Laboratories and coating plants need to know the pressure in their high-vacuum chambers once the roughing range is passed. They want a compact cold cathode vacuum gauge with its electronics on board: clamped to the chamber, joined by one cable, and giving a voltage that follows the logarithm of pressure.

The cell gets dirty in use. The user must be able to take it apart on a bench, polish it and put it back. For a bake-out the electronics come off while the cell stays under vacuum. They must go back at any angle, because chambers are crowded and the cable leaves where it can.

The gauge mates with a DN 25 ISO-KF flange to ISO 2861, held by an ordinary clamp. Existing cables end in a keyed, square six-pole appliance socket, 17 mm wide, with an M3 centre screw. The supply is 24 V DC. Use is indoors.

The maker is an instrument firm with its own assembly room. Within reach are foundries, welders, sheet-metal and press shops, circuit-board assemblers, turning and milling, printed parts, moulders of plastic and rubber, technical ceramics, glass, platers and catalogue suppliers.

| Item | Target or limit |
|---|---|
| Yearly volume | 3,000 |
| Measuring range | 5×10⁻⁹ to 5×10⁻³ hPa |
| Inert-gas overpressure | 9 bar |
| Width across | 70 mm at most |
| Height above the flange's seal face, with plug | 120 mm at most |
| Kept free for the clamp | 10 mm above the seal face, round the neck |
| Mass | 800 g at most |
| Cable pull, along or across | 50 N |
| Current the high voltage can deliver | 0.5 mA at most |
| Power | 2.5 W at most |
| Bake-out, electronics off | 150 °C |
| Cleaning | hand tools only |
| Electronics | removable under vacuum, refitted at any angle |

## Design

## What the cell has to stand

Three loads matter.

- **Pressure.** 9 bar is 0.9 MPa. On a 15.2 mm anode seat it pushes with 0.9 × 181 = 163 N.
- **Cable.** 50 N across the top of the plug bends everything below it.
- **Voltage.** I choose 3.3 kV, to keep a discharge alive at the low end. It needs long surface paths on the air side and a limited current.

The cell must also open. That rules out a sealed, welded tube.

## Choosing the cell and its field

| Choice | Options | Decision |
|---|---|---|
| Discharge | Penning cell; inverted magnetron | Magnetron: a Penning discharge tends to become unsteady near 10⁻⁸ hPa |
| Anode seal | welded feedthrough; ceramic clamped on an O-ring | O-ring: the anode comes out for cleaning |
| Magnet | neodymium; ferrite | Ferrite: common neodymium grades weaken from about 80 °C, and the magnet may stay on in the bake |
| Chamber | non-magnetic tube with iron ends joined on; one magnetic piece with a thin waist | One piece: no joint to leak |
| Electronics | beside the cell; above it | Above: a 51.5 mm board beside a 63.5 mm magnet unit needs 115 mm |

The cell is 22 mm across and 21 mm long, round a 1.5 mm pin.

## Getting the field through a steel wall

Two ferrite rings, 60 × 32 × 10 mm, have a face of 2,023 mm². At a typical remanence of 0.38 T they offer at most 0.77 mWb. Steel plates at both ends lead this into the chamber.

A plain 29 mm tube round the cell has 280 mm² of steel. At 1.5 T it would carry 0.42 mWb past the cell, over half of the total. I turn it down to 25 mm between the plates. That leaves a 1.5 mm wall of 111 mm², which saturates at 0.17 mWb. A magnetic steel insert at the front and the chamber's thick rear end then face each other across the cell. I estimate 0.09 T inside, still to be measured.

The casing is austenitic, so that it does not become another bypass.

## Holding a pin at 3.3 kV

The pin is brazed into an alumina insulator. The braze has 0.1 mm of play over little more than 3 mm, and the tip lies 37 mm further on. Play alone could put it over 1 mm off centre, so a jig holds it square in the furnace.

A well and a nose on the ceramic stretch the air-side surface path to about 12 mm. A recess underneath shades part of the ceramic from sputtered metal. A foil star on the pin leaves 1 mm to the chamber wall; its points help the discharge to start.

The pressure piece stops metal to metal on the chamber, so screw torque does not set the seal. The room for the 1.78 mm O-ring is 1.4 mm high, a squeeze of 21%. Three lengths at ±0.02 mm each make that 18 to 25%, and the cord's own ±0.08 mm makes it 14 to 28%.

## Taking it apart in the right order

The head slides off upwards after a stopper is pulled out and one M3 set screw behind it is loosened. The screw enters a groove that runs right round the chamber, so any angle works. The earth spring wipes a round side for the same reason.

The magnet unit sits on a shoulder. A clip under it enters a groove whose flank stands 0.15 mm proud, so its screw bends it tight; I estimate 75 N, still to be tested. Loosened, it slides back 1.5 mm and clears the neck. The pressure piece is 28.7 mm across and passes the unit's 29.1 mm bore. Four M4 screws free the anode, and a circlip the insert.

The neck is 30 mm round the clip's groove, but 28 mm, the usual size, over the 10 mm kept for the clamp. At 30 mm there, a tight clamp could ride on the neck and let go of the flange at 9 bar. The narrower part keeps 2 mm of wall.

Rubber stoppers shut the key hole and the two trimmer holes. Open, these 3.2 mm holes would let a thin wire into the head, and IP40 has to keep out one of 1 mm.

## Keeping high voltage away from the signal

One board would put the high voltage beside the logarithmic amplifier. I use two. The lower carries a bought module and the anode socket, straight above the pin; the upper carries amplifier, lamp, trimmers and plug. Resin covers the live copper on both faces. Series resistors totalling 11 MΩ limit the current to 3,300 V / 11 MΩ = 0.3 mA.

A PTFE sleeve surrounds the socket and overlaps the ceramic nose by 2 mm. An earthed brass cup surrounds both boards.

## Pieces and how they are made

At 3,000 a year, round parts suit bar lathes, and the carrier and cap justify moulds.

| Piece | Material | Process | What it asks of the shape |
|---|---|---|---|
| Chamber | stainless 430 | turned, drilled, tapped | stepped bores, open to the ends |
| Pole insert | stainless 430 | turned, drilled | short land against wedging |
| Inner ring | stainless 304L | turned | plain section |
| Pressure piece | stainless 303 | turned, drilled | stop and seat in one chucking |
| Insulator | alumina | pressed, fired, ground, bore metallised | no undercuts |
| Anode pin | molybdenum | sawn, ground, nickel-plated for the braze | plain rod |
| Ignition aid | stainless 301 | laser-cut | even foil |
| Clip | stainless 301 | laser-cut, bent | generous bend |
| Earth spring | phosphor bronze, nickel-plated | laser-cut, bent | even strip |
| Pole plates | 11SMnPb30, nickel-plated | turned, tapped | one shape for both |
| Casing | stainless 304L | drawn, rim rolled | rounded corners |
| Shield | brass C260, tinned | drawn twice | seamless cup |
| Carrier | PBT-GF30 | moulded | draft, one side core |
| Cap | PC-ABS | moulded | draft, one side core |
| Sleeve | PTFE | turned | lead-in chamfers |
| Boards | FR4 | etched, assembled | room round live copper |
| Potting | epoxy | poured under vacuum | holes through the board |

Magnets, O-ring, circlip, fasteners, standoffs, module, anode socket, board connectors, plug, lamp and stoppers are bought. Amplifier, switching converter, thermistor, trimmers and series resistors come with the assembled boards and are not modelled as pieces.

## Building it up

1. Braze the pin into the insulator; push on the ignition aid.
2. Lay inner ring and O-ring in the chamber, add the anode and screw down the pressure piece.
3. Fit insert and circlip from the flange.
4. Bond plates and magnets on a mandrel and roll the casing shut. Slide the unit on and lock its clip.
5. Pot the lower board and fit its spring; complete the upper board.
6. Melt the threaded inserts into the upturned cap, then stack upper board, short standoffs, lower board, long standoffs, shield, and the carrier with its nut and set screw. Three screws close it.
7. Push on the head and tighten the set screw. Press the stoppers into the key and trimmer holes.

## Checked against the brief

| Target | Verdict |
|---|---|
| 3,000 a year | Processes suit it; not costed |
| Range | To be tested, with the logarithmic output, once the amplifier's circuit is drawn |
| 9 bar | To be tested at the ceramic and the flange's clamp, with an outer centring ring so that the seal can't blow out; chamber and screws hold by calculation: 0.9 × 12.6 / 1.2 = 9.5 MPa hoop stress in the neck's thinnest wall, between two grooves, against a yield of about 205 MPa; 41 N a screw, against over 1 kN for a stainless M4 |
| Width 70 mm | Met: 63.6 mm over casing and clip tab |
| Height 120 mm | Met: 108.5 mm |
| Clamp room 10 mm | Met: the neck is 28 mm there, and the clip screw's head stays 14.2 mm above the seal face |
| Mass 800 g | Met: about 0.7 kg; magnets 198 g, plates about 180 g, chamber about 135 g |
| Cable pull 50 N | To be tested: across, it puts 50 × 51.5 mm = 2.6 N·m on the head about its set screw; along, all 50 N hangs on that screw's 0.6 mm hold in its groove. The carrier's nut pocket must be worked out for both |
| Current 0.5 mA | Met: 0.3 mA |
| Power 2.5 W | To be tested; the module takes 1.25 W at 12 V, so the 24 V supply needs a switching converter: a linear one would make that 2.5 W |
| Bake-out 150 °C | To be tested |
| Hand tools | Met: hexagon keys, a 7 mm spanner, circlip pliers |
| Head off under vacuum, any angle | Met: no seal is touched; groove and earth contact are round |
| DN 25 ISO-KF | Met: 40 mm rim, 15° back, 26.2 mm recess |
| Existing cables | Met in form: 17 mm square, six poles, key, M3 centre thread; the key's place and contact order must be asked of the buyer |

These weak spots stay open:

- At the loose end of its tolerances the O-ring has only 14% squeeze. The 1.4 mm room must get lower unless a leak test passes at that.
- Deposits make the gauge read low until it is cleaned; how soon that is due must be found in a coating plant.
- Ferrite weakens as it warms. A thermistor beside the amplifier corrects for that; how well it follows the magnets is still to be tested.

design.py (build123d, millimetres) builds the pieces and their assembly, and ends with product, the parts list, where each made piece names the folder of its shop programs. Its other words: joins: how the copies of a body hold; flexible: thin and springy; order: each copy with the way it comes from, and how far; show: about six seconds of the product at work; stands: false if it is held, hung or bolted down; mounted: what a wall, door or bench holds; set: formed after fitting; part_of: the larger machine; in_place: wound, tied or threaded where it sits; yearly: how many are made in a year; spec: the ratings, loads, sizes and flows of such a product.

FILE: design.py
"""Compact cold cathode vacuum gauge (inverted magnetron) on a DN 25 ISO-KF flange."""
from math import cos, radians, sin, tan

from build123d import *


EDGE = 0.3  # broken edges of turned pieces
CLOSE = 0.02  # tolerance each way of the lengths that set the seal's squeeze and the clip's bend
M2_CLEAR, M3_CLEAR, M3_FREE, M4_CLEAR, M4_FREE = 2.2, 3.2, 3.4, 4.3, 4.5
M4, M4_PITCH = 4, 0.7

# Chamber, in one piece with its flange to ISO 2861, DN 25 KF; heights count from the seal face
FLANGE_D, FLANGE_RIM, FLANGE_ANGLE = 40, 3, 15
RECESS_D, RECESS_H = 26.2, 2.5  # takes the KF centring ring
NECK_D, UNIT_Z = 30, 19
CLAMP_NECK_D, CLAMP_ROOM = 28, 10  # a tight clamp would ride on a wider neck
COLLAR_H, COLLAR_ROOM = 2, NECK_D + 1  # the neck's end stands in a recess of the magnet unit
SHOULDER_Z = UNIT_Z + COLLAR_H
NECK_Z = FLANGE_RIM + (FLANGE_D - CLAMP_NECK_D) / 2 * tan(radians(FLANGE_ANGLE))
TUBE_D, CHAMBER_H, RELIEF_W = 29, 60, 1.2
INLET_D, THROAT_D = 24, 9
CELL_D, CELL_Z, CELL_TOP = 22, 25, 46
WAIST_D, WAIST_Z, WAIST_W = 25, 35.5, 15  # thin, so that it saturates and lets the field into the cell
CLIP_GROOVE_D, CLIP_GROOVE_W, CLIP_PRESS = 27.6, 2, 0.15  # its square flank stands proud of the magnet unit and bends the clip
CLIP_GROOVE_Z = UNIT_Z - CLIP_PRESS
LOCK_GROOVE_D, LOCK_Z, LOCK_GROOVE_W = 27.8, 57, 3.1  # takes the head's set screw at any turn of the head
CIRCLIP_D, CIRCLIP_T, CIRCLIP_SLOT, CIRCLIP_LEAD = 25.2, 1.2, 1.3, 0.6  # DIN 472 groove; its unloaded edge leads the insert in
CIRCLIP_BACK, CIRCLIP_LUG, CIRCLIP_GAP, CIRCLIP_EYE = 2.6, 4.4, 5.2, 2
SEAT_D, SEAT_Z = 15.2, 56  # anode seat
BOLTS, BOLT_CIRCLE, BOLT_L, TAP_DEPTH, DRILL_DEPTH = 4, 21.3, 16, 9.5, 11  # the tap's lead ends beyond the screw
BOLT_HEAD, LOCK_WASHER_T, PAN_HEAD, BOARD_WASHER_T = 7, 1.2, 5.6, 1

# Electrodes and their seal
POLE_D, POLE_H, POLE_EYE = INLET_D - 0.1, 5, 6
POLE_LAND = 1.2  # so short that the insert cannot wedge in the bore
PORTS, PORT_D, PORT_CIRCLE = 4, 4.5, 15  # gas holes in the pole insert
ORING_BORE, ORING_CORD, SEAL_H = 10.82, 1.78, 1.4  # squeezed 21%
RING_D, RING_H = 10.6, 1.2  # stays clear of the ceramic
CERAMIC_D, CERAMIC_H, CERAMIC_BORE = SEAT_D - 0.1, 7, 1.6
NOSE_D, NOSE_H, WELL_D, WELL_H, SHADE_D, SHADE_H = 7, 3, 4, 4.5, 6, 2  # lengthen the creepage paths; the well takes the braze's filler ring
PIN_D, PIN_L, PIN_Z = 1.5, 52, 22
AID_D, AID_ROOT, AID_POINTS, AID_T, AID_Z = 7, 4, 6, 0.1, CELL_TOP
AID_EYE, AID_TONGUES, SLIT = 1.2, 3, 0.4  # the tongues bend and bite as it is pushed on
PRESSURE_D, PRESSURE_H, PRESSURE_EYE = TUBE_D - 0.3, 8, 12  # the magnet unit passes it even when it is off centre
POLE_Z, CERAMIC_Z, CELL_END = CELL_Z - POLE_H, SEAT_Z + SEAL_H, CHAMBER_H + PRESSURE_H
PRESSURE_SEAT = CERAMIC_Z + CERAMIC_H - CHAMBER_H

# Magnet unit
CASING_D, CASING_H, CASING_R = 63.5, 24.5, 2
STEP_D, STEP_H = 54, 4
CASING_T, CASING_EYE = 0.5, STEP_D + 0.3
MAGNETS, MAGNET_D, MAGNET_BORE, MAGNET_H = 2, 60, 32, 10
PLATE_D, PLATE_BORE = CASING_D - 2 * CASING_T - 0.2, TUBE_D + 0.1
SPIGOT_D, SPIGOT_H = MAGNET_BORE - 0.8, 2  # centres a ring whose bore is as fired
UNIT_H = CASING_H + 2 * STEP_H
PLATE_H = (UNIT_H - MAGNETS * MAGNET_H) / 2
CLIP_W, CLIP_T, CLIP_R, CLIP_SCREW_Y, CLIP_SCREW_L = 12, 0.8, 1.5, 23, 6
CLIP_TRAVEL = 1.5  # the loosened clip slides back clear of the neck
CLIP_NOSE, CLIP_KNEE, CLIP_TAB, CLIP_BEND = CLIP_GROOVE_D / 2 + 0.1, 29, 2.5, 4 * CLIP_T  # the tab is for the thumb
CLIP_LINE = [(CLIP_KNEE + CLIP_TAB, -CLIP_TAB), (CLIP_KNEE, 0), (CLIP_NOSE, 0)]

# Carrier; heights count from its underside
WALL, DRAFT, ROOT_R, PLAY = 2, 1, 0.5, 0.2
BAND_D, BAND_H, BAND_R = 63, 2.7, 0.8
SKIRT_D, SKIRT_BORE = 57.2, STEP_D + 0.4
FLOOR_TOP = STEP_H + WALL
HUB_D, HUB_BORE, HUB_TOP = 32.8, TUBE_D + 0.2, 16
POSTS, POST_CIRCLE, POST_START, BOSS_D, BOSS_BORE, BOSS_FLOOR, RIB = 3, 43, 15, 9.4, 6.2, 2.5, 1.2
NUT_SLOT, NUT_Y, SET_SCREW_L = (5.7, 2.6), 18, 8  # the shield's floor shuts the slot
TUNNEL_W, TUNNEL_H, TUNNEL_END = M3_CLEAR + 2 * WALL, 7.5, 28.2
CARRIER_Z = UNIT_Z + STEP_H + CASING_H

# Cap; heights count from its rim
CAP_D, CAP_H, CAP_TAPER, CAP_R = 62, 55.5, 2.5, 3
PIP_D, PIP_H = 4.5, 0.5
HOLE_D, TRIMMERS, LAMP_D, LAMP_AT = M3_CLEAR, [(-16, -7), (-9.5, -9)], 3, (13, 10.5)  # one stopper fits the trimmer and key holes
DIMPLES = [(0, -9, 2.2), (15, -8, HOLE_D), (15, -13.5, HOLE_D)]  # x, y, diameter
DIMPLE_H = 1
GUIDE_D, GUIDE_L = 5.5, 6.5  # tubes that lead a screwdriver to the trimmers
TOP_PLAY = 0.3  # round the plug and the lamp
PILLAR_D, PILLAR_BORE, INSERT_D, INSERT_L = 7.7, 3.7, 4, 6  # the boards and the carrier are screwed to three pillars under the roof
KEY_Y, KEY_Z = 27, 3.5  # two ribs straddle the carrier's tunnel against turning
RIM_GAP = 0.3  # takes up the scatter of boards and standoffs
CAP_Z = CARRIER_Z + BAND_H + RIM_GAP
STOPPER_D, STOPPER_T, STOPPER_L = 5, 0.8, 2.5
STOPPER_Y = CAP_D / 2 - (LOCK_Z - CAP_Z - STOPPER_D / 2) * tan(radians(CAP_TAPER))  # the key hole's stopper rests on the cap's leaning side

# Six-pole square appliance plug
PLUG_W, PLUG_R, PLUG_Y, PLUG_PROUD = 17, 1.5, 15.5, 2.5
FRAME_W, FRAME_H, MOUTH_W, PLUG_BOSS = 15.6, 1, 13.4, 6
CONTACTS, BLADE = [(4, 4.8), (5, 0), (4, -4.8), (-4, -4.8), (-5, 0), (-4, 4.8)], (2, 0.8)
MOUTH_H, TAIL_D, TAIL_HOLE, TAIL_L = 8, 0.8, 1, 2.5
PLUG_KEY = 2.4  # a rib in the mouth lets the cable socket in one way only
PLUG_SCREWS, PLUG_SCREW_D, PLUG_SCREW_L, PLUG_SCREW_HEAD, PLUG_SCREW_CLEAR = [(0, -5.5), (0, 5.5)], 2.2, 6.5, 4.2, 2.5

# Electronics
BOARD_D, BOARD_T, LONG_POST, SHORT_POST, BOARD_SCREW_L = 51.5, 1.6, 15, 12, 8
STUD_L, STUD_NECK, STUD_RELIEF = 6, 2.35, 0.75  # the standoffs' M3 studs
MODULE, MODULE_Y, MODULE_LIFT = (29, 11.5, 6.5), -10, 1  # stands off the board, so that resin runs between its pins
MODULE_PINS = [(-12, 3.5), (-12, -3.5), (12, 3.5), (12, -3.5)]  # +12 V, earth, high voltage, return
LIMITERS, LIMITER = [((8, 0.4), 90), ((2.2, 4.6), 180)], (7.2, 3.4, 1.3)  # the anode's series resistors with their solder
RESIN_LINE = [(-15.5, -16.8), (16, -16.8), (18, -13), (18, -2), (15.5, 3), (15.5, 8), (11.5, 12), (-4, 12), (-8, 8), (-8, -3.2), (-15.5, -3.2)]
RESIN_BELOW, RESIN_ABOVE, RESIN_R = 3, 3.5, 1.5
RESIN_HOLES, RESIN_HOLE_D = [(12, MODULE_Y), (10.5, 7)], 2  # let it through the board
LINK_AT, LINK_WAYS, LINK_PITCH = (20, -6.3), 4, 2.54  # header and receptacle between the boards
LINK_PIN, LINK_PIN_H, LINK_TAIL, RECEPTACLE_H = 0.64, LINK_PITCH + 6, 3, 8.5
LINK_PINS = [(0, ((LINK_WAYS - 1) / 2 - k) * LINK_PITCH) for k in range(LINK_WAYS)]
LAMP_PINS, LAMP_SPACER = [(0, -1.27), (0, 1.27)], 8
SOCKET_D, SOCKET_H, SOCKET_T, SOCKET_FOOT, STEM_D, STEM_L = 3.6, 7.5, 0.15, 0.8, 2, 4  # grips the anode pin
FINGERS, FINGER_GAP, SOCKET_WAIST, SOCKET_FLARE = 6, 0.3, PIN_D - 0.3, 1.2  # drawn free; they follow a pin that is off centre
SLEEVE_D, SLEEVE_BORE, SLEEVE_L, SLEEVE_FLOOR, STEM_HOLE = 11, 8, 13.5, 1.5, 2.2
SHIELD_BORE, SHIELD_T, SHIELD_H, SHIELD_R, SHIELD_EYE = BOARD_D + 0.5, 0.4, 35, 1.6, 35  # its floor is clamped under the standoffs
SHIELD_D, SHIELD_Z = SHIELD_BORE + 2 * SHIELD_T, CARRIER_Z + HUB_TOP
HV_BOARD_Z = SHIELD_Z + SHIELD_T + LONG_POST
SIGNAL_BOARD_Z = HV_BOARD_Z + BOARD_T + SHORT_POST
DECK_Z, BOARD_SCREW_Z = SIGNAL_BOARD_Z + BOARD_T, SHIELD_Z - BOSS_FLOOR - BOARD_WASHER_T
PLUG_H = CAP_Z + CAP_H + PLUG_PROUD - DECK_Z
LEAF_W, LEAF_T, LEAF_R, LEAF_HEEL, EARTH_R = 10, 0.2, 1, 24, 21.5  # earth spring
LEAF_DROP, LEAF_LEAN, LEAF_TOE = 12, 18, 2.5  # it wipes the pressure piece's side, so the head goes on at any turn
LEAF_PRESS, LEAF_FREE = 0.4, 6  # drawn into that side, and when free its leg stands 6 degrees further in
LEAF_X = PRESSURE_D / 2 - LEAF_PRESS
LEAF_LINE = [(LEAF_HEEL, 0), (LEAF_X + LEAF_DROP * tan(radians(LEAF_LEAN)), 0), (LEAF_X, -LEAF_DROP), (LEAF_X + LEAF_TOE, -LEAF_DROP - LEAF_TOE)]

UP, DOWN = (Align.CENTER, Align.CENTER, Align.MIN), (Align.CENTER, Align.CENTER, Align.MAX)


def on_circle(d, count, start):
    return [(d / 2 * cos(a), d / 2 * sin(a)) for a in (radians(start + 360 * k / count) for k in range(count))]


BOLT_AT, PORT_AT, POST_AT = on_circle(BOLT_CIRCLE, BOLTS, 45), on_circle(PORT_CIRCLE, PORTS, 45), on_circle(POST_CIRCLE, POSTS, POST_START)


def rims(builder, *places):
    """The circular edges at the given (diameter, height)."""
    return [e for e in builder.edges().filter_by(GeomType.CIRCLE) for d, z in places if abs(2 * e.radius - d) + abs(e.arc_center.Z - z) < 0.01]


def groove(outside, floor, z, width):
    """Section of a groove with 45 degree flanks."""
    flank = (outside - floor) / 2
    return [(floor / 2, z - width / 2), (outside / 2, z - width / 2 - flank), (outside / 2, z + width / 2 + flank), (floor / 2, z + width / 2)]


def bent_strip(line, radius, thickness, width):
    """A strip whose outer face follows the line in x and z."""
    with BuildPart() as strip:
        with BuildSketch(Plane.XZ):
            with BuildLine():
                FilletPolyline(*line, radius=radius + thickness)
                offset(amount=thickness, side=Side.LEFT)
            make_face()
        extrude(amount=width / 2, both=True)
    return strip.part


def make_chamber():
    with BuildPart() as chamber:
        with BuildSketch(Plane.XZ):
            Polygon((0, 0), (FLANGE_D / 2, 0), (FLANGE_D / 2, FLANGE_RIM), (CLAMP_NECK_D / 2, NECK_Z), (CLAMP_NECK_D / 2, CLAMP_ROOM),
                    (NECK_D / 2, CLAMP_ROOM + (NECK_D - CLAMP_NECK_D) / 2), (NECK_D / 2, SHOULDER_Z),
                    (TUBE_D / 2 - EDGE, SHOULDER_Z), (TUBE_D / 2 - EDGE, SHOULDER_Z + RELIEF_W - EDGE), (TUBE_D / 2, SHOULDER_Z + RELIEF_W),
                    (TUBE_D / 2, CHAMBER_H), (0, CHAMBER_H), align=None)
            with Locations((CLIP_GROOVE_D / 2, CLIP_GROOVE_Z)):
                Rectangle(NECK_D, CLIP_GROOVE_W, align=(Align.MIN, Align.MAX), mode=Mode.SUBTRACT)
            Polygon(*groove(TUBE_D, WAIST_D, WAIST_Z, WAIST_W), align=None, mode=Mode.SUBTRACT)
            Polygon(*groove(TUBE_D, LOCK_GROOVE_D, LOCK_Z, LOCK_GROOVE_W), align=None, mode=Mode.SUBTRACT)
        revolve(axis=Axis.Z)
        for d, depth in ((RECESS_D, RECESS_H), (INLET_D, CELL_Z), (CELL_D, CELL_TOP), (THROAT_D, CHAMBER_H)):
            Cylinder(d / 2, depth, align=UP, mode=Mode.SUBTRACT)
        with Locations((0, 0, POLE_Z)):
            Cylinder(CIRCLIP_D / 2, CIRCLIP_SLOT, align=DOWN, mode=Mode.SUBTRACT)
            Cone(INLET_D / 2 + EDGE, INLET_D / 2, CIRCLIP_LEAD, align=UP, mode=Mode.SUBTRACT)
        with Locations((0, 0, CHAMBER_H)):
            Hole(SEAT_D / 2, CHAMBER_H - SEAT_Z)
            with Locations(*BOLT_AT):
                CounterBoreHole((M4 - M4_PITCH) / 2, M4 / 2, TAP_DEPTH, DRILL_DEPTH)
        chamfer(rims(chamber, (FLANGE_D, 0), (RECESS_D, 0), (INLET_D, RECESS_H), (NECK_D, CLIP_GROOVE_Z), (TUBE_D, CHAMBER_H), (SEAT_D, CHAMBER_H)), EDGE)
    return chamber.part


def make_pole_insert():
    rim, lead = POLE_D / 2, (POLE_H - POLE_LAND) / 2
    with BuildPart() as insert:
        with BuildSketch(Plane.XZ):
            Polygon((0, 0), (rim - EDGE, 0), (rim, lead), (rim, POLE_H - lead), (rim - EDGE, POLE_H), (0, POLE_H), align=None)
        revolve(axis=Axis.Z)
        Hole(POLE_EYE / 2)
        chamfer(rims(insert, (POLE_EYE, 0), (POLE_EYE, POLE_H)), EDGE)
        with Locations(*PORT_AT):
            Hole(PORT_D / 2)
    return insert.part


def ring(d, bore, height, align=UP):
    with BuildPart() as plain:
        Cylinder(d / 2, height, align=align)
        Hole(bore / 2)
    return plain.part


def make_inner_ring():
    return ring(RING_D, THROAT_D, RING_H)


def make_insulator():
    top = CERAMIC_H + NOSE_H
    with BuildPart() as insulator:
        Cylinder(CERAMIC_D / 2, CERAMIC_H, align=UP)
        Cylinder(NOSE_D / 2, top, align=UP)
        Cylinder(SHADE_D / 2, SHADE_H, align=UP, mode=Mode.SUBTRACT)
        with Locations((0, 0, top)):
            CounterBoreHole(CERAMIC_BORE / 2, WELL_D / 2, WELL_H)
        chamfer(rims(insulator, (CERAMIC_D, 0), (CERAMIC_D, CERAMIC_H), (NOSE_D, top), (CERAMIC_BORE, top - WELL_H)), EDGE)
        fillet(rims(insulator, (SHADE_D, SHADE_H), (WELL_D, top - WELL_H)), ROOT_R)
    return insulator.part


def make_anode_pin():
    with BuildPart() as pin:
        Cylinder(PIN_D / 2, PIN_L, align=UP)
        chamfer(pin.edges().filter_by(GeomType.CIRCLE), EDGE)
    return pin.part


def make_ignition_aid():
    tips, roots = on_circle(AID_D, AID_POINTS, 0), on_circle(AID_ROOT, AID_POINTS, 180 / AID_POINTS)
    with BuildPart() as aid:
        with BuildSketch():
            Polygon(*[corner for pair in zip(tips, roots) for corner in pair], align=None)
            Circle(AID_EYE / 2, mode=Mode.SUBTRACT)
            with PolarLocations(AID_ROOT / 4, AID_TONGUES):
                SlotOverall(AID_ROOT / 2, SLIT, mode=Mode.SUBTRACT)
        extrude(amount=AID_T)
    return aid.part


def make_pressure_piece():
    with BuildPart() as piece:
        Cylinder(PRESSURE_D / 2, PRESSURE_H, align=UP)
        Cylinder(SEAT_D / 2, PRESSURE_SEAT, align=UP, mode=Mode.SUBTRACT)
        Hole(PRESSURE_EYE / 2)
        chamfer(rims(piece, (PRESSURE_D, 0), (PRESSURE_D, PRESSURE_H), (SEAT_D, 0), (PRESSURE_EYE, PRESSURE_H)), EDGE)
        with Locations(*BOLT_AT):
            Hole(M4_CLEAR / 2)
    return piece.part


def make_pole_plate():
    ledge, top = STEP_H + CASING_T, PLATE_H + SPIGOT_H
    with BuildPart() as plate:
        Cylinder(STEP_D / 2, ledge, align=UP)
        with Locations((0, 0, ledge)):
            Cylinder(PLATE_D / 2, PLATE_H - ledge, align=UP)
        Cylinder(SPIGOT_D / 2, top, align=UP)
        Hole(PLATE_BORE / 2)
        Cylinder(COLLAR_ROOM / 2, COLLAR_H, align=UP, mode=Mode.SUBTRACT)
        fillet(rims(plate, (PLATE_D, ledge)), CASING_R - CASING_T)
        chamfer(rims(plate, (STEP_D, 0), (COLLAR_ROOM, 0), (SPIGOT_D, top), (PLATE_BORE, top)), EDGE)
        chamfer(rims(plate, (PLATE_BORE, COLLAR_H)), EDGE / 2)
        with Locations((0, CLIP_SCREW_Y)):
            Hole(M4 / 2)
    return plate.part


def make_casing():
    """A drawn cup, its upper rim rolled over the stack."""
    with BuildPart() as casing:
        with BuildSketch(Plane.XZ):
            with Locations((0, CASING_H / 2)):
                RectangleRounded(CASING_D, CASING_H, CASING_R)
                RectangleRounded(CASING_D - 2 * CASING_T, CASING_H - 2 * CASING_T, CASING_R - CASING_T, mode=Mode.SUBTRACT)
            split(bisect_by=Plane.YZ.offset(CASING_EYE / 2))
        revolve(axis=Axis.Z)
    return casing.part


def make_clip():
    with BuildPart() as clip:
        add(bent_strip(CLIP_LINE, CLIP_BEND, CLIP_T, CLIP_W))
        with BuildSketch(), Locations((CLIP_SCREW_Y - CLIP_TRAVEL / 2, 0)):
            SlotCenterToCenter(CLIP_TRAVEL, M4_FREE)
        extrude(amount=-CLIP_T, mode=Mode.SUBTRACT)
        fillet(clip.edges().filter_by(lambda e: abs(e.length - CLIP_T) < 0.01).group_by(Axis.X)[-1], CLIP_R)
    return clip.part


def set_screw_hole(reach):
    """The set screw's hole, drafted towards the outside."""
    start = HUB_BORE / 2 - 1
    with BuildPart() as hole:
        with BuildSketch(Plane((0, start, LOCK_Z - CARRIER_Z), z_dir=(0, 1, 0))):
            Circle(M3_CLEAR / 2)
        extrude(amount=reach - start, taper=-DRAFT / 2)
    return hole.part


def screw_wells():
    """The room in each boss for a board screw's head."""
    with BuildPart() as wells:
        with BuildSketch(Plane.XY.offset(HUB_TOP - BOSS_FLOOR)), Locations(*POST_AT):
            Circle(BOSS_BORE / 2)
        extrude(amount=BOSS_FLOOR - HUB_TOP, taper=-DRAFT)
    return wells.part


def make_carrier():
    lean = HUB_TOP * tan(radians(DRAFT / 2))
    floor = Plane.XY.offset(FLOOR_TOP)
    with BuildPart() as carrier:
        with BuildSketch(Plane.XZ) as section:
            Polygon((SKIRT_BORE / 2, 0), (BAND_D / 2, 0), (BAND_D / 2, BAND_H), (SKIRT_D / 2 + lean, BAND_H), (SKIRT_D / 2, FLOOR_TOP),
                    (HUB_D / 2, FLOOR_TOP), (HUB_D / 2 - lean, HUB_TOP), (HUB_BORE / 2 + lean, HUB_TOP), (HUB_BORE / 2, STEP_H),
                    (SKIRT_BORE / 2 - lean / 2, STEP_H), align=None)
            fillet(section.vertices().group_by(Axis.X)[-1], BAND_R)
            fillet(section.vertices().sort_by_distance((HUB_D / 2, FLOOR_TOP))[0], ROOT_R)
            chamfer(section.vertices().group_by(Axis.X)[0], EDGE)
        revolve(axis=Axis.Z)
        with BuildSketch(floor):
            with PolarLocations(POST_CIRCLE / 2, POSTS, POST_START):  # bosses under the standoffs, each tied to the hub
                Circle(BOSS_D / 2)
                Rectangle(BOSS_D, 2 * WALL, align=(Align.MAX, Align.CENTER))
            with Locations((0, NUT_Y - WALL / 2)):  # pocket for the set screw's nut
                Rectangle(NUT_SLOT[0] + 2 * WALL, NUT_SLOT[1] + 3 * WALL)
        raised = extrude(amount=HUB_TOP - FLOOR_TOP, taper=DRAFT, mode=Mode.PRIVATE)
        add(raised - Cylinder((HUB_D + HUB_BORE) / 4, HUB_TOP, align=UP, mode=Mode.PRIVATE))
        with BuildSketch(floor), Locations((0, NUT_Y)):  # a tunnel backs the pocket and shuts the key's way off from the boards
            Rectangle(TUNNEL_W, TUNNEL_END - NUT_Y, align=(Align.CENTER, Align.MIN))
        extrude(amount=TUNNEL_H, taper=DRAFT)
        add(screw_wells(), mode=Mode.SUBTRACT)
        with Locations(*POST_AT):
            Hole(M3_FREE / 2)
        with BuildSketch(floor):
            with Locations((0, NUT_Y)):
                Rectangle(*NUT_SLOT)
        extrude(amount=HUB_TOP - FLOOR_TOP, taper=-DRAFT / 2, mode=Mode.SUBTRACT)
        add(set_screw_hole(BAND_D / 2), mode=Mode.SUBTRACT)
    return carrier.part


def cap_form(inset):
    """The cap's outside, or with a wall's inset the room in it."""
    with BuildPart() as form:
        with BuildSketch():
            Circle(CAP_D / 2 - inset)
        extrude(amount=CAP_H - inset, taper=CAP_TAPER)
        fillet(form.edges().group_by(Axis.Z)[-1], CAP_R - inset)
    return form.part


def make_cap():
    roof = CAP_H - WALL
    with BuildPart() as cap:
        add(cap_form(0))
        add(cap_form(WALL), mode=Mode.SUBTRACT)
        with BuildSketch(Plane.XY.offset(KEY_Z)), Locations((0, KEY_Y)), GridLocations(TUNNEL_W + PLAY + RIB, 0, 2, 1):
            Rectangle(RIB, WALL, align=(Align.CENTER, Align.MIN))
        add(extrude(amount=roof - KEY_Z, taper=-DRAFT / 2, mode=Mode.PRIVATE) & cap_form(WALL / 2))
        for places, d, bore, length in ((TRIMMERS, GUIDE_D, HOLE_D, GUIDE_L), (POST_AT, PILLAR_D, PILLAR_BORE, CAP_Z + roof - DECK_Z)):
            lean = length * tan(radians(DRAFT))
            with Locations((0, 0, roof)), Locations(*places):
                Cone(d / 2 - lean, d / 2, length, align=DOWN)
                Cone(bore / 2 + lean, bore / 2, length, align=DOWN, mode=Mode.SUBTRACT)
        fillet(rims(cap, (GUIDE_D, roof), (PILLAR_D, roof)), EDGE)
        with BuildSketch(Plane.XY.offset(roof)), PolarLocations((POST_CIRCLE + PILLAR_D + RIB) / 2, POSTS, POST_START):  # ties each pillar to the wall
            Rectangle(RIB + WALL, RIB)
        extrude(amount=-2 * WALL, taper=DRAFT)
        with Locations(*TRIMMERS):
            Hole(HOLE_D / 2)
        with Locations(LAMP_AT):
            Hole(LAMP_D / 2 + TOP_PLAY)
        with BuildSketch(Plane.XY.offset(CAP_H)):
            with Locations((0, PLUG_Y)):
                RectangleRounded(PLUG_W + 2 * TOP_PLAY, PLUG_W + 2 * TOP_PLAY, PLUG_R + TOP_PLAY)
        extrude(amount=-WALL, mode=Mode.SUBTRACT)
        for x, y, d in DIMPLES:
            with Locations((x, y, CAP_H)):
                Hole(d / 2, DIMPLE_H)
        with Locations((0, 0, CAP_H)):  # the pip at the gate
            Cone(PIP_D / 2, PIP_D / 4, PIP_H, align=UP)
        with Locations(Location((0, 0, LOCK_Z - CAP_Z), (-90, 0, 0))):  # lets the key in to the set screw
            Cylinder(M3_CLEAR / 2, CAP_D / 2, align=UP, mode=Mode.SUBTRACT)
    return cap.part


def cup_form(d, radius, height, inset=0):
    """The outside of a drawn cup, or with a wall's inset the room in it."""
    with BuildPart() as form:
        with Locations((0, 0, inset)):
            Cylinder(d / 2 - inset, height - inset, align=UP)
        fillet(form.edges().group_by(Axis.Z)[0], radius - inset)
    return form.part


def make_shield():
    with BuildPart() as shield:
        add(cup_form(SHIELD_D, SHIELD_R, SHIELD_H))
        add(cup_form(SHIELD_D, SHIELD_R, SHIELD_H, SHIELD_T), mode=Mode.SUBTRACT)
        Hole(SHIELD_EYE / 2)
        with Locations(*POST_AT):
            Hole(M3_FREE / 2)
    return shield.part


def make_hv_board():
    with BuildPart() as board:
        Cylinder(BOARD_D / 2, BOARD_T, align=UP)
        Hole(STEM_HOLE / 2)
        with Locations(*POST_AT):
            Hole(M3_CLEAR / 2)
        with Locations((-EARTH_R, 0)):
            Hole(M2_CLEAR / 2)
        with Locations(*RESIN_HOLES):
            Hole(RESIN_HOLE_D / 2)
        for at, pins in (((0, MODULE_Y), MODULE_PINS), (LINK_AT, LINK_PINS)):
            with Locations(at), Locations(*pins):
                Hole(TAIL_HOLE / 2)
    return board.part


def make_signal_board():
    with BuildPart() as board:
        Cylinder(BOARD_D / 2, BOARD_T, align=UP)
        with Locations(*POST_AT):
            Hole(M3_CLEAR / 2)
        with Locations((0, PLUG_Y)), Locations(*PLUG_SCREWS):
            Hole(PLUG_SCREW_CLEAR / 2)
        for at, pins in (((0, PLUG_Y), CONTACTS), (LAMP_AT, LAMP_PINS), (LINK_AT, LINK_PINS)):
            with Locations(at), Locations(*pins):
                Hole(TAIL_HOLE / 2)
    return board.part


def make_sleeve():
    with BuildPart() as sleeve:
        Cylinder(SLEEVE_D / 2, SLEEVE_L, align=UP)
        Cylinder(SLEEVE_BORE / 2, SLEEVE_L - SLEEVE_FLOOR, align=UP, mode=Mode.SUBTRACT)
        Hole(STEM_HOLE / 2)
        chamfer(rims(sleeve, (SLEEVE_D, 0), (SLEEVE_BORE, 0)), EDGE)
    return sleeve.part


def potted_parts():
    """What the resin is poured round; heights count from the board's underside."""
    with BuildPart() as deck:
        add(make_hv_board())
        with Locations((0, MODULE_Y, BOARD_T + MODULE_LIFT)):
            Box(*MODULE, align=UP)
            with Locations(*MODULE_PINS):
                Cylinder(TAIL_HOLE / 2, MODULE_LIFT + TAIL_L, align=DOWN)
        with Locations(*[Location((*at, BOARD_T), (0, 0, angle)) for at, angle in LIMITERS]):
            Box(*LIMITER, align=UP)
        Cylinder(SLEEVE_D / 2, SLEEVE_L, align=DOWN)
        Cylinder(STEM_HOLE / 2, STEM_L - SLEEVE_FLOOR, align=UP)
    return deck.part


def make_potting():
    """Covers all that is at high voltage, on both sides of the board."""
    with BuildPart() as potting:
        with BuildSketch() as outline:
            Polygon(*RESIN_LINE, align=None)
            fillet(outline.vertices(), RESIN_R)
        extrude(amount=BOARD_T + RESIN_ABOVE, taper=DRAFT)
        extrude(outline.sketch, amount=-RESIN_BELOW, taper=DRAFT)
        add(potted_parts(), mode=Mode.SUBTRACT)
    return potting.part


def make_earth_spring():
    with BuildPart() as spring:
        add(bent_strip(LEAF_LINE, LEAF_R, LEAF_T, LEAF_W))
        with Locations((EARTH_R, 0)):
            Hole(M2_CLEAR / 2, LEAF_T)
    return spring.part


# Bought parts

def make_magnet():
    with BuildPart() as magnet:
        add(ring(MAGNET_D, MAGNET_BORE, MAGNET_H))
        chamfer(magnet.edges().filter_by(GeomType.CIRCLE), 0.8)
    return magnet.part


def make_o_ring():
    with BuildPart() as seal:
        Torus((ORING_BORE + ORING_CORD) / 2, ORING_CORD / 2)
    return seal.part


def make_circlip():
    eyes = [(side * (CIRCLIP_GAP + CIRCLIP_LUG) / 2, CIRCLIP_LUG - CIRCLIP_EYE / 2 - CIRCLIP_D / 2) for side in (-1, 1)]
    with BuildPart() as circlip:
        with BuildSketch():
            Circle(CIRCLIP_D / 2)
            with Locations((0, -0.2 * CIRCLIP_BACK)):
                Circle(CIRCLIP_D / 2 - 0.8 * CIRCLIP_BACK, mode=Mode.SUBTRACT)
            Rectangle(CIRCLIP_GAP + CIRCLIP_LUG, CIRCLIP_D, align=(Align.CENTER, Align.MAX), mode=Mode.SUBTRACT)
            with Locations(*eyes):
                Circle(CIRCLIP_LUG / 2)
                Circle(CIRCLIP_EYE / 2, mode=Mode.SUBTRACT)
        extrude(amount=CIRCLIP_T)
    return circlip.part


def hexagon(flats, height, turned=True):
    with BuildPart() as prism:
        with BuildSketch():
            RegularPolygon(flats / 2, 6, major_radius=False)
        extrude(amount=height)
        if turned:
            with BuildPart(mode=Mode.INTERSECT) as ends:
                Cylinder(0.59 * flats, height, align=UP)
                chamfer(ends.edges().filter_by(GeomType.CIRCLE), 0.08 * flats)
    return prism.part


def make_threaded_insert():
    """At the size of its hole; the knurl melts into the wall."""
    return ring(INSERT_D, 3, INSERT_L, DOWN)


def make_stopper():
    """At the size of its hole; the rubber is squeezed in."""
    with BuildPart() as stopper:
        Cylinder(STOPPER_D / 2, STOPPER_T, align=UP)
        Cylinder(HOLE_D / 2, STOPPER_L, align=DOWN)
        chamfer(stopper.edges().group_by(Axis.Z)[0], EDGE)
    return stopper.part


def make_lock_washer(d, section):
    with BuildPart() as washer:
        add(ring(d, d - 2 * section, section))
        with Locations(Location((d / 2, 0, section / 2), (30, 0, 0))):
            Box(d / 2, section / 5, d, mode=Mode.SUBTRACT)
    return washer.part


def make_socket_screw():
    with BuildPart() as screw:
        Cylinder(BOLT_HEAD / 2, M4, align=UP)
        Cylinder(M4 / 2, BOLT_L, align=DOWN)
        chamfer(rims(screw, (BOLT_HEAD, M4), (M4, -BOLT_L)), 0.4)
        add(Pos(0, 0, 1.8) * hexagon(3, M4, turned=False), mode=Mode.SUBTRACT)
    return screw.part


def make_hexagon_screw():
    with BuildPart() as screw:
        add(hexagon(7, 2.8))
        Cylinder(M4 / 2, CLIP_SCREW_L, align=DOWN)
        chamfer(screw.edges().group_by(Axis.Z)[0], 0.4)
    return screw.part


def make_set_screw():
    with BuildPart() as screw:
        Cylinder(3 / 2, SET_SCREW_L, align=DOWN)
        chamfer(screw.edges().group_by(Axis.Z)[0], 0.35)
        add(Pos(0, 0, -2) * hexagon(1.5, 2, turned=False), mode=Mode.SUBTRACT)
    return screw.part


def make_pan_screw(d, length, head):
    with BuildPart() as screw:
        Cylinder(head / 2, 0.8 * d, align=UP)
        fillet(screw.edges().group_by(Axis.Z)[-1], 0.4 * d)
        Cylinder(d / 2, length, align=DOWN)
        with Locations(*[Location((0, 0, 0.8 * d), (0, 0, a)) for a in (0, 90)]):
            Box(d, d / 5, d / 2, align=DOWN, mode=Mode.SUBTRACT)
    return screw.part


def make_nut(d, flats, locking=False):
    with BuildPart() as nut:
        add(hexagon(flats, 0.8 * d))
        if locking:
            Cylinder(0.45 * flats, 1.1 * d, align=UP)
        Hole(d / 2)
    return nut.part


def make_standoff(length):
    with BuildPart() as standoff:
        add(hexagon(5.5, length), rotation=(0, 0, 30))
        Cylinder(STUD_NECK / 2, STUD_RELIEF, align=DOWN)
        with Locations((0, 0, -STUD_RELIEF)):
            Cylinder(3 / 2, STUD_L - STUD_RELIEF, align=DOWN)
        chamfer(standoff.edges().group_by(Axis.Z)[0], EDGE)
        with Locations((0, 0, length)):
            Hole(3 / 2, STUD_L)
    return standoff.part


def make_hv_module():
    with BuildPart() as module:
        Box(*MODULE, align=UP)
        with Locations(*MODULE_PINS):
            Cylinder(TAIL_D / 2, MODULE_LIFT + TAIL_L, align=DOWN)
    return module.part


def make_anode_contact():
    bore = SOCKET_D / 2 - SOCKET_T
    finger = [(bore, -SOCKET_FOOT), (SOCKET_WAIST / 2, SOCKET_FLARE - SOCKET_H), (bore, -SOCKET_H)]
    with BuildPart() as contact:
        with BuildSketch(Plane.XZ):
            Polygon(*finger, *[(r + SOCKET_T, z) for r, z in finger[::-1]], align=None)
        revolve(axis=Axis.Z)
        for angle in range(0, 180, 360 // FINGERS):
            Box(SLEEVE_BORE, FINGER_GAP, SOCKET_H, rotation=(0, 0, angle), align=DOWN, mode=Mode.SUBTRACT)
        Cylinder(SOCKET_D / 2, SOCKET_FOOT, align=DOWN)
        Cylinder(STEM_D / 2, STEM_L, align=UP)
    return contact.part


def make_header_pins():
    with BuildPart() as pins:
        with Locations((0, 0, -LINK_TAIL)), Locations(*LINK_PINS):
            Box(LINK_PIN, LINK_PIN, LINK_TAIL + LINK_PIN_H, align=UP)
    return pins.part


def make_receptacle_contacts():
    with BuildPart() as contacts:
        with Locations(*LINK_PINS):
            Cylinder(TAIL_D / 2, LINK_TAIL, align=DOWN)
            Box(2 * LINK_PIN, 2 * LINK_PIN, RECEPTACLE_H, align=UP)
            with Locations((0, 0, 1)):
                Box(LINK_PIN, LINK_PIN, RECEPTACLE_H, align=UP, mode=Mode.SUBTRACT)
    return contacts.part


def make_link_body(height, opening):
    with BuildPart() as body:
        Box(LINK_PITCH, LINK_WAYS * LINK_PITCH, height, align=UP)
        with Locations(*LINK_PINS):
            Box(opening, opening, height, align=UP, mode=Mode.SUBTRACT)
    return body.part


def make_lamp():
    with BuildPart() as lamp:
        Cylinder(LAMP_D / 2, LAMP_SPACER + 4.2, align=UP)
        fillet(lamp.edges().group_by(Axis.Z)[-1], 1.4)
        Cylinder(4 / 2, LAMP_SPACER, align=UP)
        with Locations(*LAMP_PINS):
            Cylinder(TAIL_D / 2, TAIL_L, align=DOWN)
    return lamp.part


def make_plug_body():
    with BuildPart() as body:
        with BuildSketch():
            RectangleRounded(PLUG_W, PLUG_W, PLUG_R)
        extrude(amount=PLUG_H - FRAME_H)
        with BuildSketch():
            RectangleRounded(FRAME_W, FRAME_W, PLUG_R / 2)
        extrude(amount=PLUG_H)
        with BuildSketch(Plane.XY.offset(PLUG_H)):
            Rectangle(MOUTH_W, MOUTH_W)
            Circle(PLUG_BOSS / 2, mode=Mode.SUBTRACT)
            Circle(3 / 2)  # M3 for the cable socket's screw
        extrude(amount=-MOUTH_H, mode=Mode.SUBTRACT)
        with Locations((0, -MOUTH_W / 2)):
            Box(PLUG_KEY, PLUG_KEY, PLUG_H - FRAME_H / 2, align=UP)
        with Locations(*CONTACTS):
            Hole(TAIL_D / 2)
        with Locations(*PLUG_SCREWS):
            Cylinder(0.4 * PLUG_SCREW_D, PLUG_SCREW_L - BOARD_T / 2, align=UP, mode=Mode.SUBTRACT)
    return body.part


def make_plug_contacts():
    with BuildPart() as contacts:
        with Locations((0, 0, PLUG_H - MOUTH_H)):
            with Locations(*CONTACTS):
                Box(*BLADE, MOUTH_H - EDGE, align=UP)
                Cylinder(TAIL_D / 2, PLUG_H - MOUTH_H + TAIL_L, align=DOWN)
            with Locations(CONTACTS[-1]):  # the screen's contact makes first
                Box(*BLADE, MOUTH_H, align=UP)
    return contacts.part


if __name__ == "__main__":
    plate, magnet, bolt, lock_washer = make_pole_plate(), make_magnet(), make_socket_screw(), make_lock_washer(BOLT_HEAD, LOCK_WASHER_T)
    insert, long_post, short_post = make_threaded_insert(), make_standoff(LONG_POST), make_standoff(SHORT_POST)
    board_screw, board_washer = make_pan_screw(3, BOARD_SCREW_L, PAN_HEAD), make_lock_washer(PAN_HEAD, BOARD_WASHER_T)
    plug_screw, stopper, over = make_pan_screw(PLUG_SCREW_D, PLUG_SCREW_L, PLUG_SCREW_HEAD), make_stopper(), (180, 0, 0)
    assembly = Compound(children=[
        Location((0, 0, 0)) * make_chamber(),  # Chamber-1
        Location((0, 0, POLE_Z), (0, 0, 45)) * make_pole_insert(),  # Pole insert-1
        Location((0, 0, POLE_Z - CIRCLIP_T)) * make_circlip(),  # Circlip-1
        Location((0, 0, SEAT_Z)) * make_inner_ring(),  # Inner ring-1
        Location((0, 0, SEAT_Z + SEAL_H / 2)) * make_o_ring(),  # O-ring-1
        Location((0, 0, CERAMIC_Z)) * make_insulator(),  # Insulator-1
        Location((0, 0, PIN_Z)) * make_anode_pin(),  # Anode pin-1
        Location((0, 0, AID_Z)) * make_ignition_aid(),  # Ignition aid-1
        Location((0, 0, CHAMBER_H)) * make_pressure_piece(),  # Pressure piece-1
        *[Location((x, y, CELL_END)) * lock_washer for x, y in BOLT_AT],  # Lock washer
        *[Location((x, y, CELL_END + LOCK_WASHER_T)) * bolt for x, y in BOLT_AT],  # Socket screw
        Location((0, 0, UNIT_Z)) * plate,  # Pole plate-1
        Location((0, 0, UNIT_Z + UNIT_H), (0, 180, 0)) * plate,  # Pole plate-2
        *[Location((0, 0, UNIT_Z + PLATE_H + k * MAGNET_H)) * magnet for k in range(MAGNETS)],  # Ring magnet
        Location((0, 0, UNIT_Z + STEP_H)) * make_casing(),  # Casing-1
        Location((0, 0, UNIT_Z), (0, 0, 90)) * make_clip(),  # Clip-1
        Location((0, CLIP_SCREW_Y, UNIT_Z - CLIP_T - LOCK_WASHER_T)) * lock_washer,  # Lock washer-5
        Location((0, CLIP_SCREW_Y, UNIT_Z - CLIP_T - LOCK_WASHER_T), over) * make_hexagon_screw(),  # Clip screw-1
        Location((0, 0, CARRIER_Z)) * make_carrier(),  # Carrier-1
        Location((0, NUT_Y + NUT_SLOT[1] / 2, LOCK_Z), (90, 0, 30)) * make_nut(3, 5.5),  # Captive nut-1
        Location((0, LOCK_GROOVE_D / 2 + SET_SCREW_L, LOCK_Z), (-90, 0, 0)) * make_set_screw(),  # Set screw-1
        *[Location((x, y, DECK_Z), over) * insert for x, y in POST_AT],  # Threaded insert
        *[Location((x, y, HV_BOARD_Z), over) * long_post for x, y in POST_AT],  # Long standoff
        Location((0, 0, HV_BOARD_Z)) * make_hv_board(),  # HV board-1
        Location((0, MODULE_Y, HV_BOARD_Z + BOARD_T + MODULE_LIFT)) * make_hv_module(),  # HV module-1
        Location((*LINK_AT, HV_BOARD_Z + BOARD_T)) * make_link_body(LINK_PITCH, LINK_PIN),  # Header body-1
        Location((*LINK_AT, HV_BOARD_Z + BOARD_T)) * make_header_pins(),  # Header pins-1
        Location((0, 0, HV_BOARD_Z - SLEEVE_L)) * make_sleeve(),  # Sleeve-1
        Location((0, 0, HV_BOARD_Z - SLEEVE_FLOOR)) * make_anode_contact(),  # Anode contact-1
        Location((0, 0, HV_BOARD_Z)) * make_potting(),  # Potting-1
        Location((0, 0, HV_BOARD_Z), (0, 0, 180)) * make_earth_spring(),  # Earth spring-1
        Location((-EARTH_R, 0, HV_BOARD_Z + BOARD_T)) * make_pan_screw(2, 5, 4),  # Earth screw-1
        Location((-EARTH_R, 0, HV_BOARD_Z - LEAF_T), (180, 0, 30)) * make_nut(2, 4, locking=True),  # Earth nut-1
        *[Location((x, y, SIGNAL_BOARD_Z), over) * short_post for x, y in POST_AT],  # Short standoff
        Location((0, 0, SIGNAL_BOARD_Z)) * make_signal_board(),  # Signal board-1
        Location((*LINK_AT, SIGNAL_BOARD_Z), (0, 180, 0)) * make_link_body(RECEPTACLE_H, 2 * LINK_PIN),  # Receptacle body-1
        Location((*LINK_AT, SIGNAL_BOARD_Z), (0, 180, 0)) * make_receptacle_contacts(),  # Receptacle contacts-1
        *[Location((x, y, BOARD_SCREW_Z)) * board_washer for x, y in POST_AT],  # Board washer
        *[Location((x, y, BOARD_SCREW_Z), over) * board_screw for x, y in POST_AT],  # Board screw
        Location((0, PLUG_Y, DECK_Z)) * make_plug_body(),  # Plug body-1
        Location((0, PLUG_Y, DECK_Z)) * make_plug_contacts(),  # Plug contacts-1
        *[Location((x, PLUG_Y + y, SIGNAL_BOARD_Z), over) * plug_screw for x, y in PLUG_SCREWS],  # Plug screw
        Location((*LAMP_AT, DECK_Z)) * make_lamp(),  # Lamp-1
        Location((0, 0, SHIELD_Z)) * make_shield(),  # Shield-1
        Location((0, 0, CAP_Z)) * make_cap(),  # Cap-1
        *[Location((x, y, CAP_Z + CAP_H)) * stopper for x, y in TRIMMERS],  # Stopper
        Location((0, STOPPER_Y, LOCK_Z), (-90, 0, 0)) * stopper,  # Stopper-3
    ])


def copies(name, count):
    return [f"{name}-{k + 1}" for k in range(count)]


def put(way, travel, *names):
    return {"put": list(names), "from": way, "travel": travel}


def standoff(length, grams):
    return {"bought": f"male-female hexagon standoff M3 x {length} + 6, 5.5 across flats, brass", "material": "brass", "finish": "brass", "grams": grams,
            "threads": [{"male": True, "d": 3, "pitch": 0.5, "from": [0, 0, -STUD_RELIEF], "to": [0, 0, -STUD_L]},
                        {"male": False, "d": 3, "pitch": 0.5, "from": [0, 0, length], "to": [0, 0, length - STUD_L]}]}


ABOVE, BELOW, BEHIND = [0, 0, 1], [0, 0, -1], [0, 1, 0]
PLUG = "six-pole square appliance plug 17 x 17, keyed, screws to a circuit board, 50 V 6 A"
HEADER, RECEPTACLE = "board-to-board pin header, 4-way, 2.54 pitch, 3 A", "board-to-board receptacle, 4-way, 2.54 pitch, 3 A"

product = {
    "name": "Compact cold cathode vacuum gauge, DN 25 ISO-KF",
    "yearly": 3000,
    "pieces": {
        "Chamber": {"folder": "chamber", "material": "stainless steel 430", "finish": "stainless steel"},
        "Pole insert": {"folder": "pole_insert", "material": "stainless steel 430", "finish": "stainless steel"},
        "Inner ring": {"folder": "inner_ring", "material": "stainless steel 304L", "finish": "stainless steel"},
        "Insulator": {"folder": "insulator", "material": "ceramic Al2O3", "finish": "white ceramic"},
        "Anode pin": {"folder": "anode_pin", "material": "molybdenum", "finish": "steel"},
        "Ignition aid": {"folder": "ignition_aid", "material": "stainless spring steel 301", "finish": "stainless steel", "flexible": True},
        "Pressure piece": {"folder": "pressure_piece", "material": "stainless steel 303", "finish": "stainless steel"},
        "Pole plate": {"folder": "pole_plate", "material": "free-cutting steel 11SMnPb30", "finish": "nickel"},
        "Casing": {"folder": "casing", "material": "stainless steel 304L", "finish": "stainless steel", "set": True},
        "Clip": {"folder": "clip", "material": "stainless spring steel 301", "finish": "stainless steel", "flexible": True},
        "Carrier": {"folder": "carrier", "material": "PBT-GF30 V0", "finish": "black plastic"},
        "Cap": {"folder": "cap", "material": "PC-ABS V0", "finish": "#d6d6d4 plastic"},
        "Shield": {"folder": "shield", "material": "brass C260", "finish": "tin"},
        "HV board": {"folder": "hv_board", "material": "FR4", "finish": "green"},
        "Signal board": {"folder": "signal_board", "material": "FR4", "finish": "green"},
        "Sleeve": {"folder": "sleeve", "material": "PTFE", "finish": "white plastic"},
        "Potting": {"folder": "potting", "material": "cast epoxy", "finish": "#7a4a2a plastic"},
        "Earth spring": {"folder": "earth_spring", "material": "phosphor bronze", "finish": "nickel", "flexible": True},
        "Circlip": {"bought": "bore circlip DIN 472 24 x 1.2, groove 25.2 x 1.3, stainless", "material": "stainless spring steel", "finish": "stainless steel", "grams": 1.4, "flexible": True},
        "O-ring": {"bought": "ORING 10.82x1.78", "material": "rubber FKM", "finish": "black rubber"},
        "Lock washer": {"bought": "spring lock washer M4, DIN 7980, square section, 4.1 x 7 x 1.2", "material": "stainless steel", "finish": "stainless steel", "grams": 0.2},
        "Socket screw": {"bought": f"ISO4762 M4x{BOLT_L}", "material": "stainless steel", "finish": "stainless steel"},
        "Ring magnet": {"bought": "ferrite ring magnet 60 x 32 x 10, magnetised along", "material": "hard ferrite", "finish": "blackened grey ferrite", "grams": 99},
        "Clip screw": {"bought": f"ISO4017 M4x{CLIP_SCREW_L}"},
        "Captive nut": {"bought": "ISO4032 M3"},
        "Set screw": {"bought": f"ISO4026 M3x{SET_SCREW_L}"},  # with a locking patch on its thread
        "Threaded insert": {"bought": f"INSERT M3x{INSERT_L}"},
        "Long standoff": standoff(LONG_POST, 3.3),  # the studs of both lengths go in with thread-locker
        "Short standoff": standoff(SHORT_POST, 2.7),
        "Board washer": {"bought": "spring lock washer M3, DIN 7980, square section, 3.1 x 5.6 x 1", "material": "zinc steel", "finish": "zinc steel", "grams": 0.1},
        "Board screw": {"bought": f"ISO7045 M3x{BOARD_SCREW_L}"},
        "Plug screw": {"bought": f"TAPPING {PLUG_SCREW_D}x{PLUG_SCREW_L}"},
        "Earth screw": {"bought": "ISO7045 M2x5"},
        "Earth nut": {"bought": "ISO10511 M2"},
        "HV module": {"bought": "potted high-voltage module (oscillator, transformer, multiplier), 12 V to 3.3 kV floating, 1.25 W, 29 x 11.5 x 6.5", "material": "epoxy", "finish": "black plastic", "grams": 6},
        "Anode contact": {"bought": "spring socket for a 1.5 pin, six fingers, 3.6 x 7.5, with solder tail", "material": "beryllium copper", "finish": "gold", "grams": 0.2, "flexible": True},
        "Header body": {"bought": HEADER, "material": "PBT-GF30", "finish": "black plastic", "grams": 0.1},
        "Header pins": {"bought": HEADER, "material": "brass", "finish": "gold", "grams": 0.2},
        "Receptacle body": {"bought": RECEPTACLE, "material": "PBT-GF30", "finish": "black plastic", "grams": 0.2},
        "Receptacle contacts": {"bought": RECEPTACLE, "material": "phosphor bronze", "finish": "gold", "grams": 0.2},
        "Plug body": {"bought": PLUG, "material": "PA6-GF30", "finish": "black plastic", "grams": 4,
                      "threads": [{"male": False, "d": 3, "pitch": 0.5, "from": [0, 0, PLUG_H], "to": [0, 0, PLUG_H - MOUTH_H]}]},
        "Plug contacts": {"bought": PLUG, "material": "brass", "finish": "tin", "grams": 1},
        "Lamp": {"bought": "LED 3 mm green on a spacer, 2 V 20 mA", "material": "epoxy", "finish": "#2f6b3a plastic", "grams": 0.3},
        "Stopper": {"bought": f"rubber stopper for a {HOLE_D} hole in a {WALL} wall, head {STOPPER_D} x {STOPPER_T}", "material": "rubber EPDM", "finish": "black rubber", "grams": 0.04},
    },
    "joins": [
        ["Anode pin-1", "Insulator-1", "braze"],  # silver-copper filler on nickel-plated faces, in a vacuum furnace; a jig keeps the pin square
        ["Ignition aid-1", "Anode pin-1", "clamp"],  # only pushed on: its three tongues bend and bite
        ["Circlip-1", "Chamber-1", "snap"],  # closed with pliers and let go into its groove
        ["Ring magnet-1", "Pole plate-1", "glue"],  # the stack cures on a mandrel that lines up the plates' bores
        ["Ring magnet-2", "Ring magnet-1", "glue"],
        ["Pole plate-2", "Ring magnet-2", "glue"],
        ["Casing-1", "Pole plate-2", "crimp"],  # its rim is rolled over the plate's ledge
        *[[name, "Cap-1", "press"] for name in copies("Threaded insert", POSTS)],  # knurled, and melted in with a hot tip
        *[[name, "Cap-1", "press"] for name in copies("Stopper", len(TRIMMERS) + 1)],  # pushed in and pulled out by hand
        ["HV module-1", "HV board-1", "solder"],
        ["Header pins-1", "HV board-1", "solder"],
        ["Receptacle contacts-1", "Signal board-1", "solder"],
        ["Anode contact-1", "HV board-1", "solder"],
        ["Plug contacts-1", "Signal board-1", "solder"],
        ["Lamp-1", "Signal board-1", "solder"],
        *[["Potting-1", name, "overmould"] for name in ("HV board-1", "HV module-1", "Sleeve-1")],
    ],
    "order": [
        {"group": "anode", "steps": [{"put": ["Insulator-1"]}, put(BELOW, 20, "Anode pin-1"), put(BELOW, 30, "Ignition aid-1")]},
        {"put": ["Chamber-1"]},
        put(ABOVE, 10, "Inner ring-1"),
        put(ABOVE, 10, "O-ring-1"),
        put(ABOVE, 45, "@anode"),
        put(ABOVE, 15, "Pressure piece-1"),
        put(ABOVE, 10, *copies("Lock washer", BOLTS)),
        put(ABOVE, 20, *copies("Socket screw", BOLTS)),
        put(BELOW, 30, "Pole insert-1"),
        put(BELOW, 25, "Circlip-1"),
        {"group": "magnet unit", "steps": [
            {"put": ["Pole plate-1"]}, put(ABOVE, 15, "Ring magnet-1"), put(ABOVE, 15, "Ring magnet-2"), put(ABOVE, 15, "Pole plate-2"),
            put(BELOW, 35, "Casing-1")]},
        put(ABOVE, 60, "@magnet unit"),
        put(BEHIND, 15, "Clip-1"),
        put(BELOW, 5, "Lock washer-5"),
        put(BELOW, 9, "Clip screw-1"),
        {"group": "lower deck", "steps": [
            {"put": ["HV board-1"]}, put(ABOVE, 10, "HV module-1"), put(ABOVE, 10, "Header body-1", "Header pins-1"), put(BELOW, 10, "Sleeve-1"),
            put(BELOW, 20, "Anode contact-1"), {"put": ["Potting-1"], "in_place": "poured"},
            put(BELOW, 15, "Earth spring-1"), put(BEHIND, 10, "Earth nut-1"), put(ABOVE, 10, "Earth screw-1")]},
        {"group": "upper deck", "steps": [
            {"put": ["Signal board-1"]}, put(ABOVE, 10, "Plug body-1", "Plug contacts-1"), put(BELOW, 10, *copies("Plug screw", len(PLUG_SCREWS))),
            put(ABOVE, 10, "Lamp-1"), put(BELOW, 10, "Receptacle body-1", "Receptacle contacts-1")]},
        {"group": "base", "steps": [{"put": ["Carrier-1"]}, put(ABOVE, 15, "Captive nut-1")]},
        {"group": "head", "steps": [  # built up in the upturned cap
            {"put": ["Cap-1"]}, put(BELOW, 55, *copies("Threaded insert", POSTS)), put(BELOW, 60, "@upper deck"),
            put(BELOW, 50, *copies("Short standoff", POSTS)), put(BELOW, 45, "@lower deck"), put(BELOW, 40, *copies("Long standoff", POSTS)),
            put(BELOW, 50, "Shield-1"), put(BELOW, 20, "@base"),
            put(BELOW, 20, *copies("Board washer", POSTS)), put(BELOW, 25, *copies("Board screw", POSTS))]},
        put(ABOVE, 30, "@head"),
        put(BEHIND, 20, "Set screw-1"),  # started in its nut when that goes into the carrier, and only tightened now
        put(BEHIND, 10, "Stopper-3"),
        put(ABOVE, 10, *copies("Stopper", len(TRIMMERS))),
    ],
    "show": [{"light": False, "seconds": 1}, {"light": True, "seconds": 5}],
    "stands": False,
    "mounted": ["Chamber-1"],
    "part_of": "vacuum system",
    "spec": {
        "mates": [["Chamber-1", "KF25 flange", [0, 0, 0], BELOW]],
        "vacuum": ["Chamber-1", "Pole insert-1", "Circlip-1", "Inner ring-1", "O-ring-1", "Insulator-1", "Anode pin-1", "Ignition aid-1"],
        "meets": ["air", "N2", "Ar"], "mbar": 2e-9, "bar": 9, "bake_c": 150, "range_c": [5, 55],  # 9 bar of inert gas only; baked with the head off
        "volts": 24, "watts": 2, "ip": 40, "grams": 700,
        "size": [CASING_D, CASING_D, DECK_Z + PLUG_H],
        "loads": [{"in": "Chamber-1", "bar": 9}, {"on": "Plug body-1", "newtons": 50, "way": [1, 0, 0]}, {"on": "Plug body-1", "newtons": 50, "way": ABOVE}],  # the cable's pull
        "flows": [{"of": "nitrogen", "bar": 9, "in": [0, 0, RECESS_H], "out": [CELL_D / 4, 0, WAIST_Z], "bore": 4}],  # no flow passes through: the cell is a dead end
    },
}
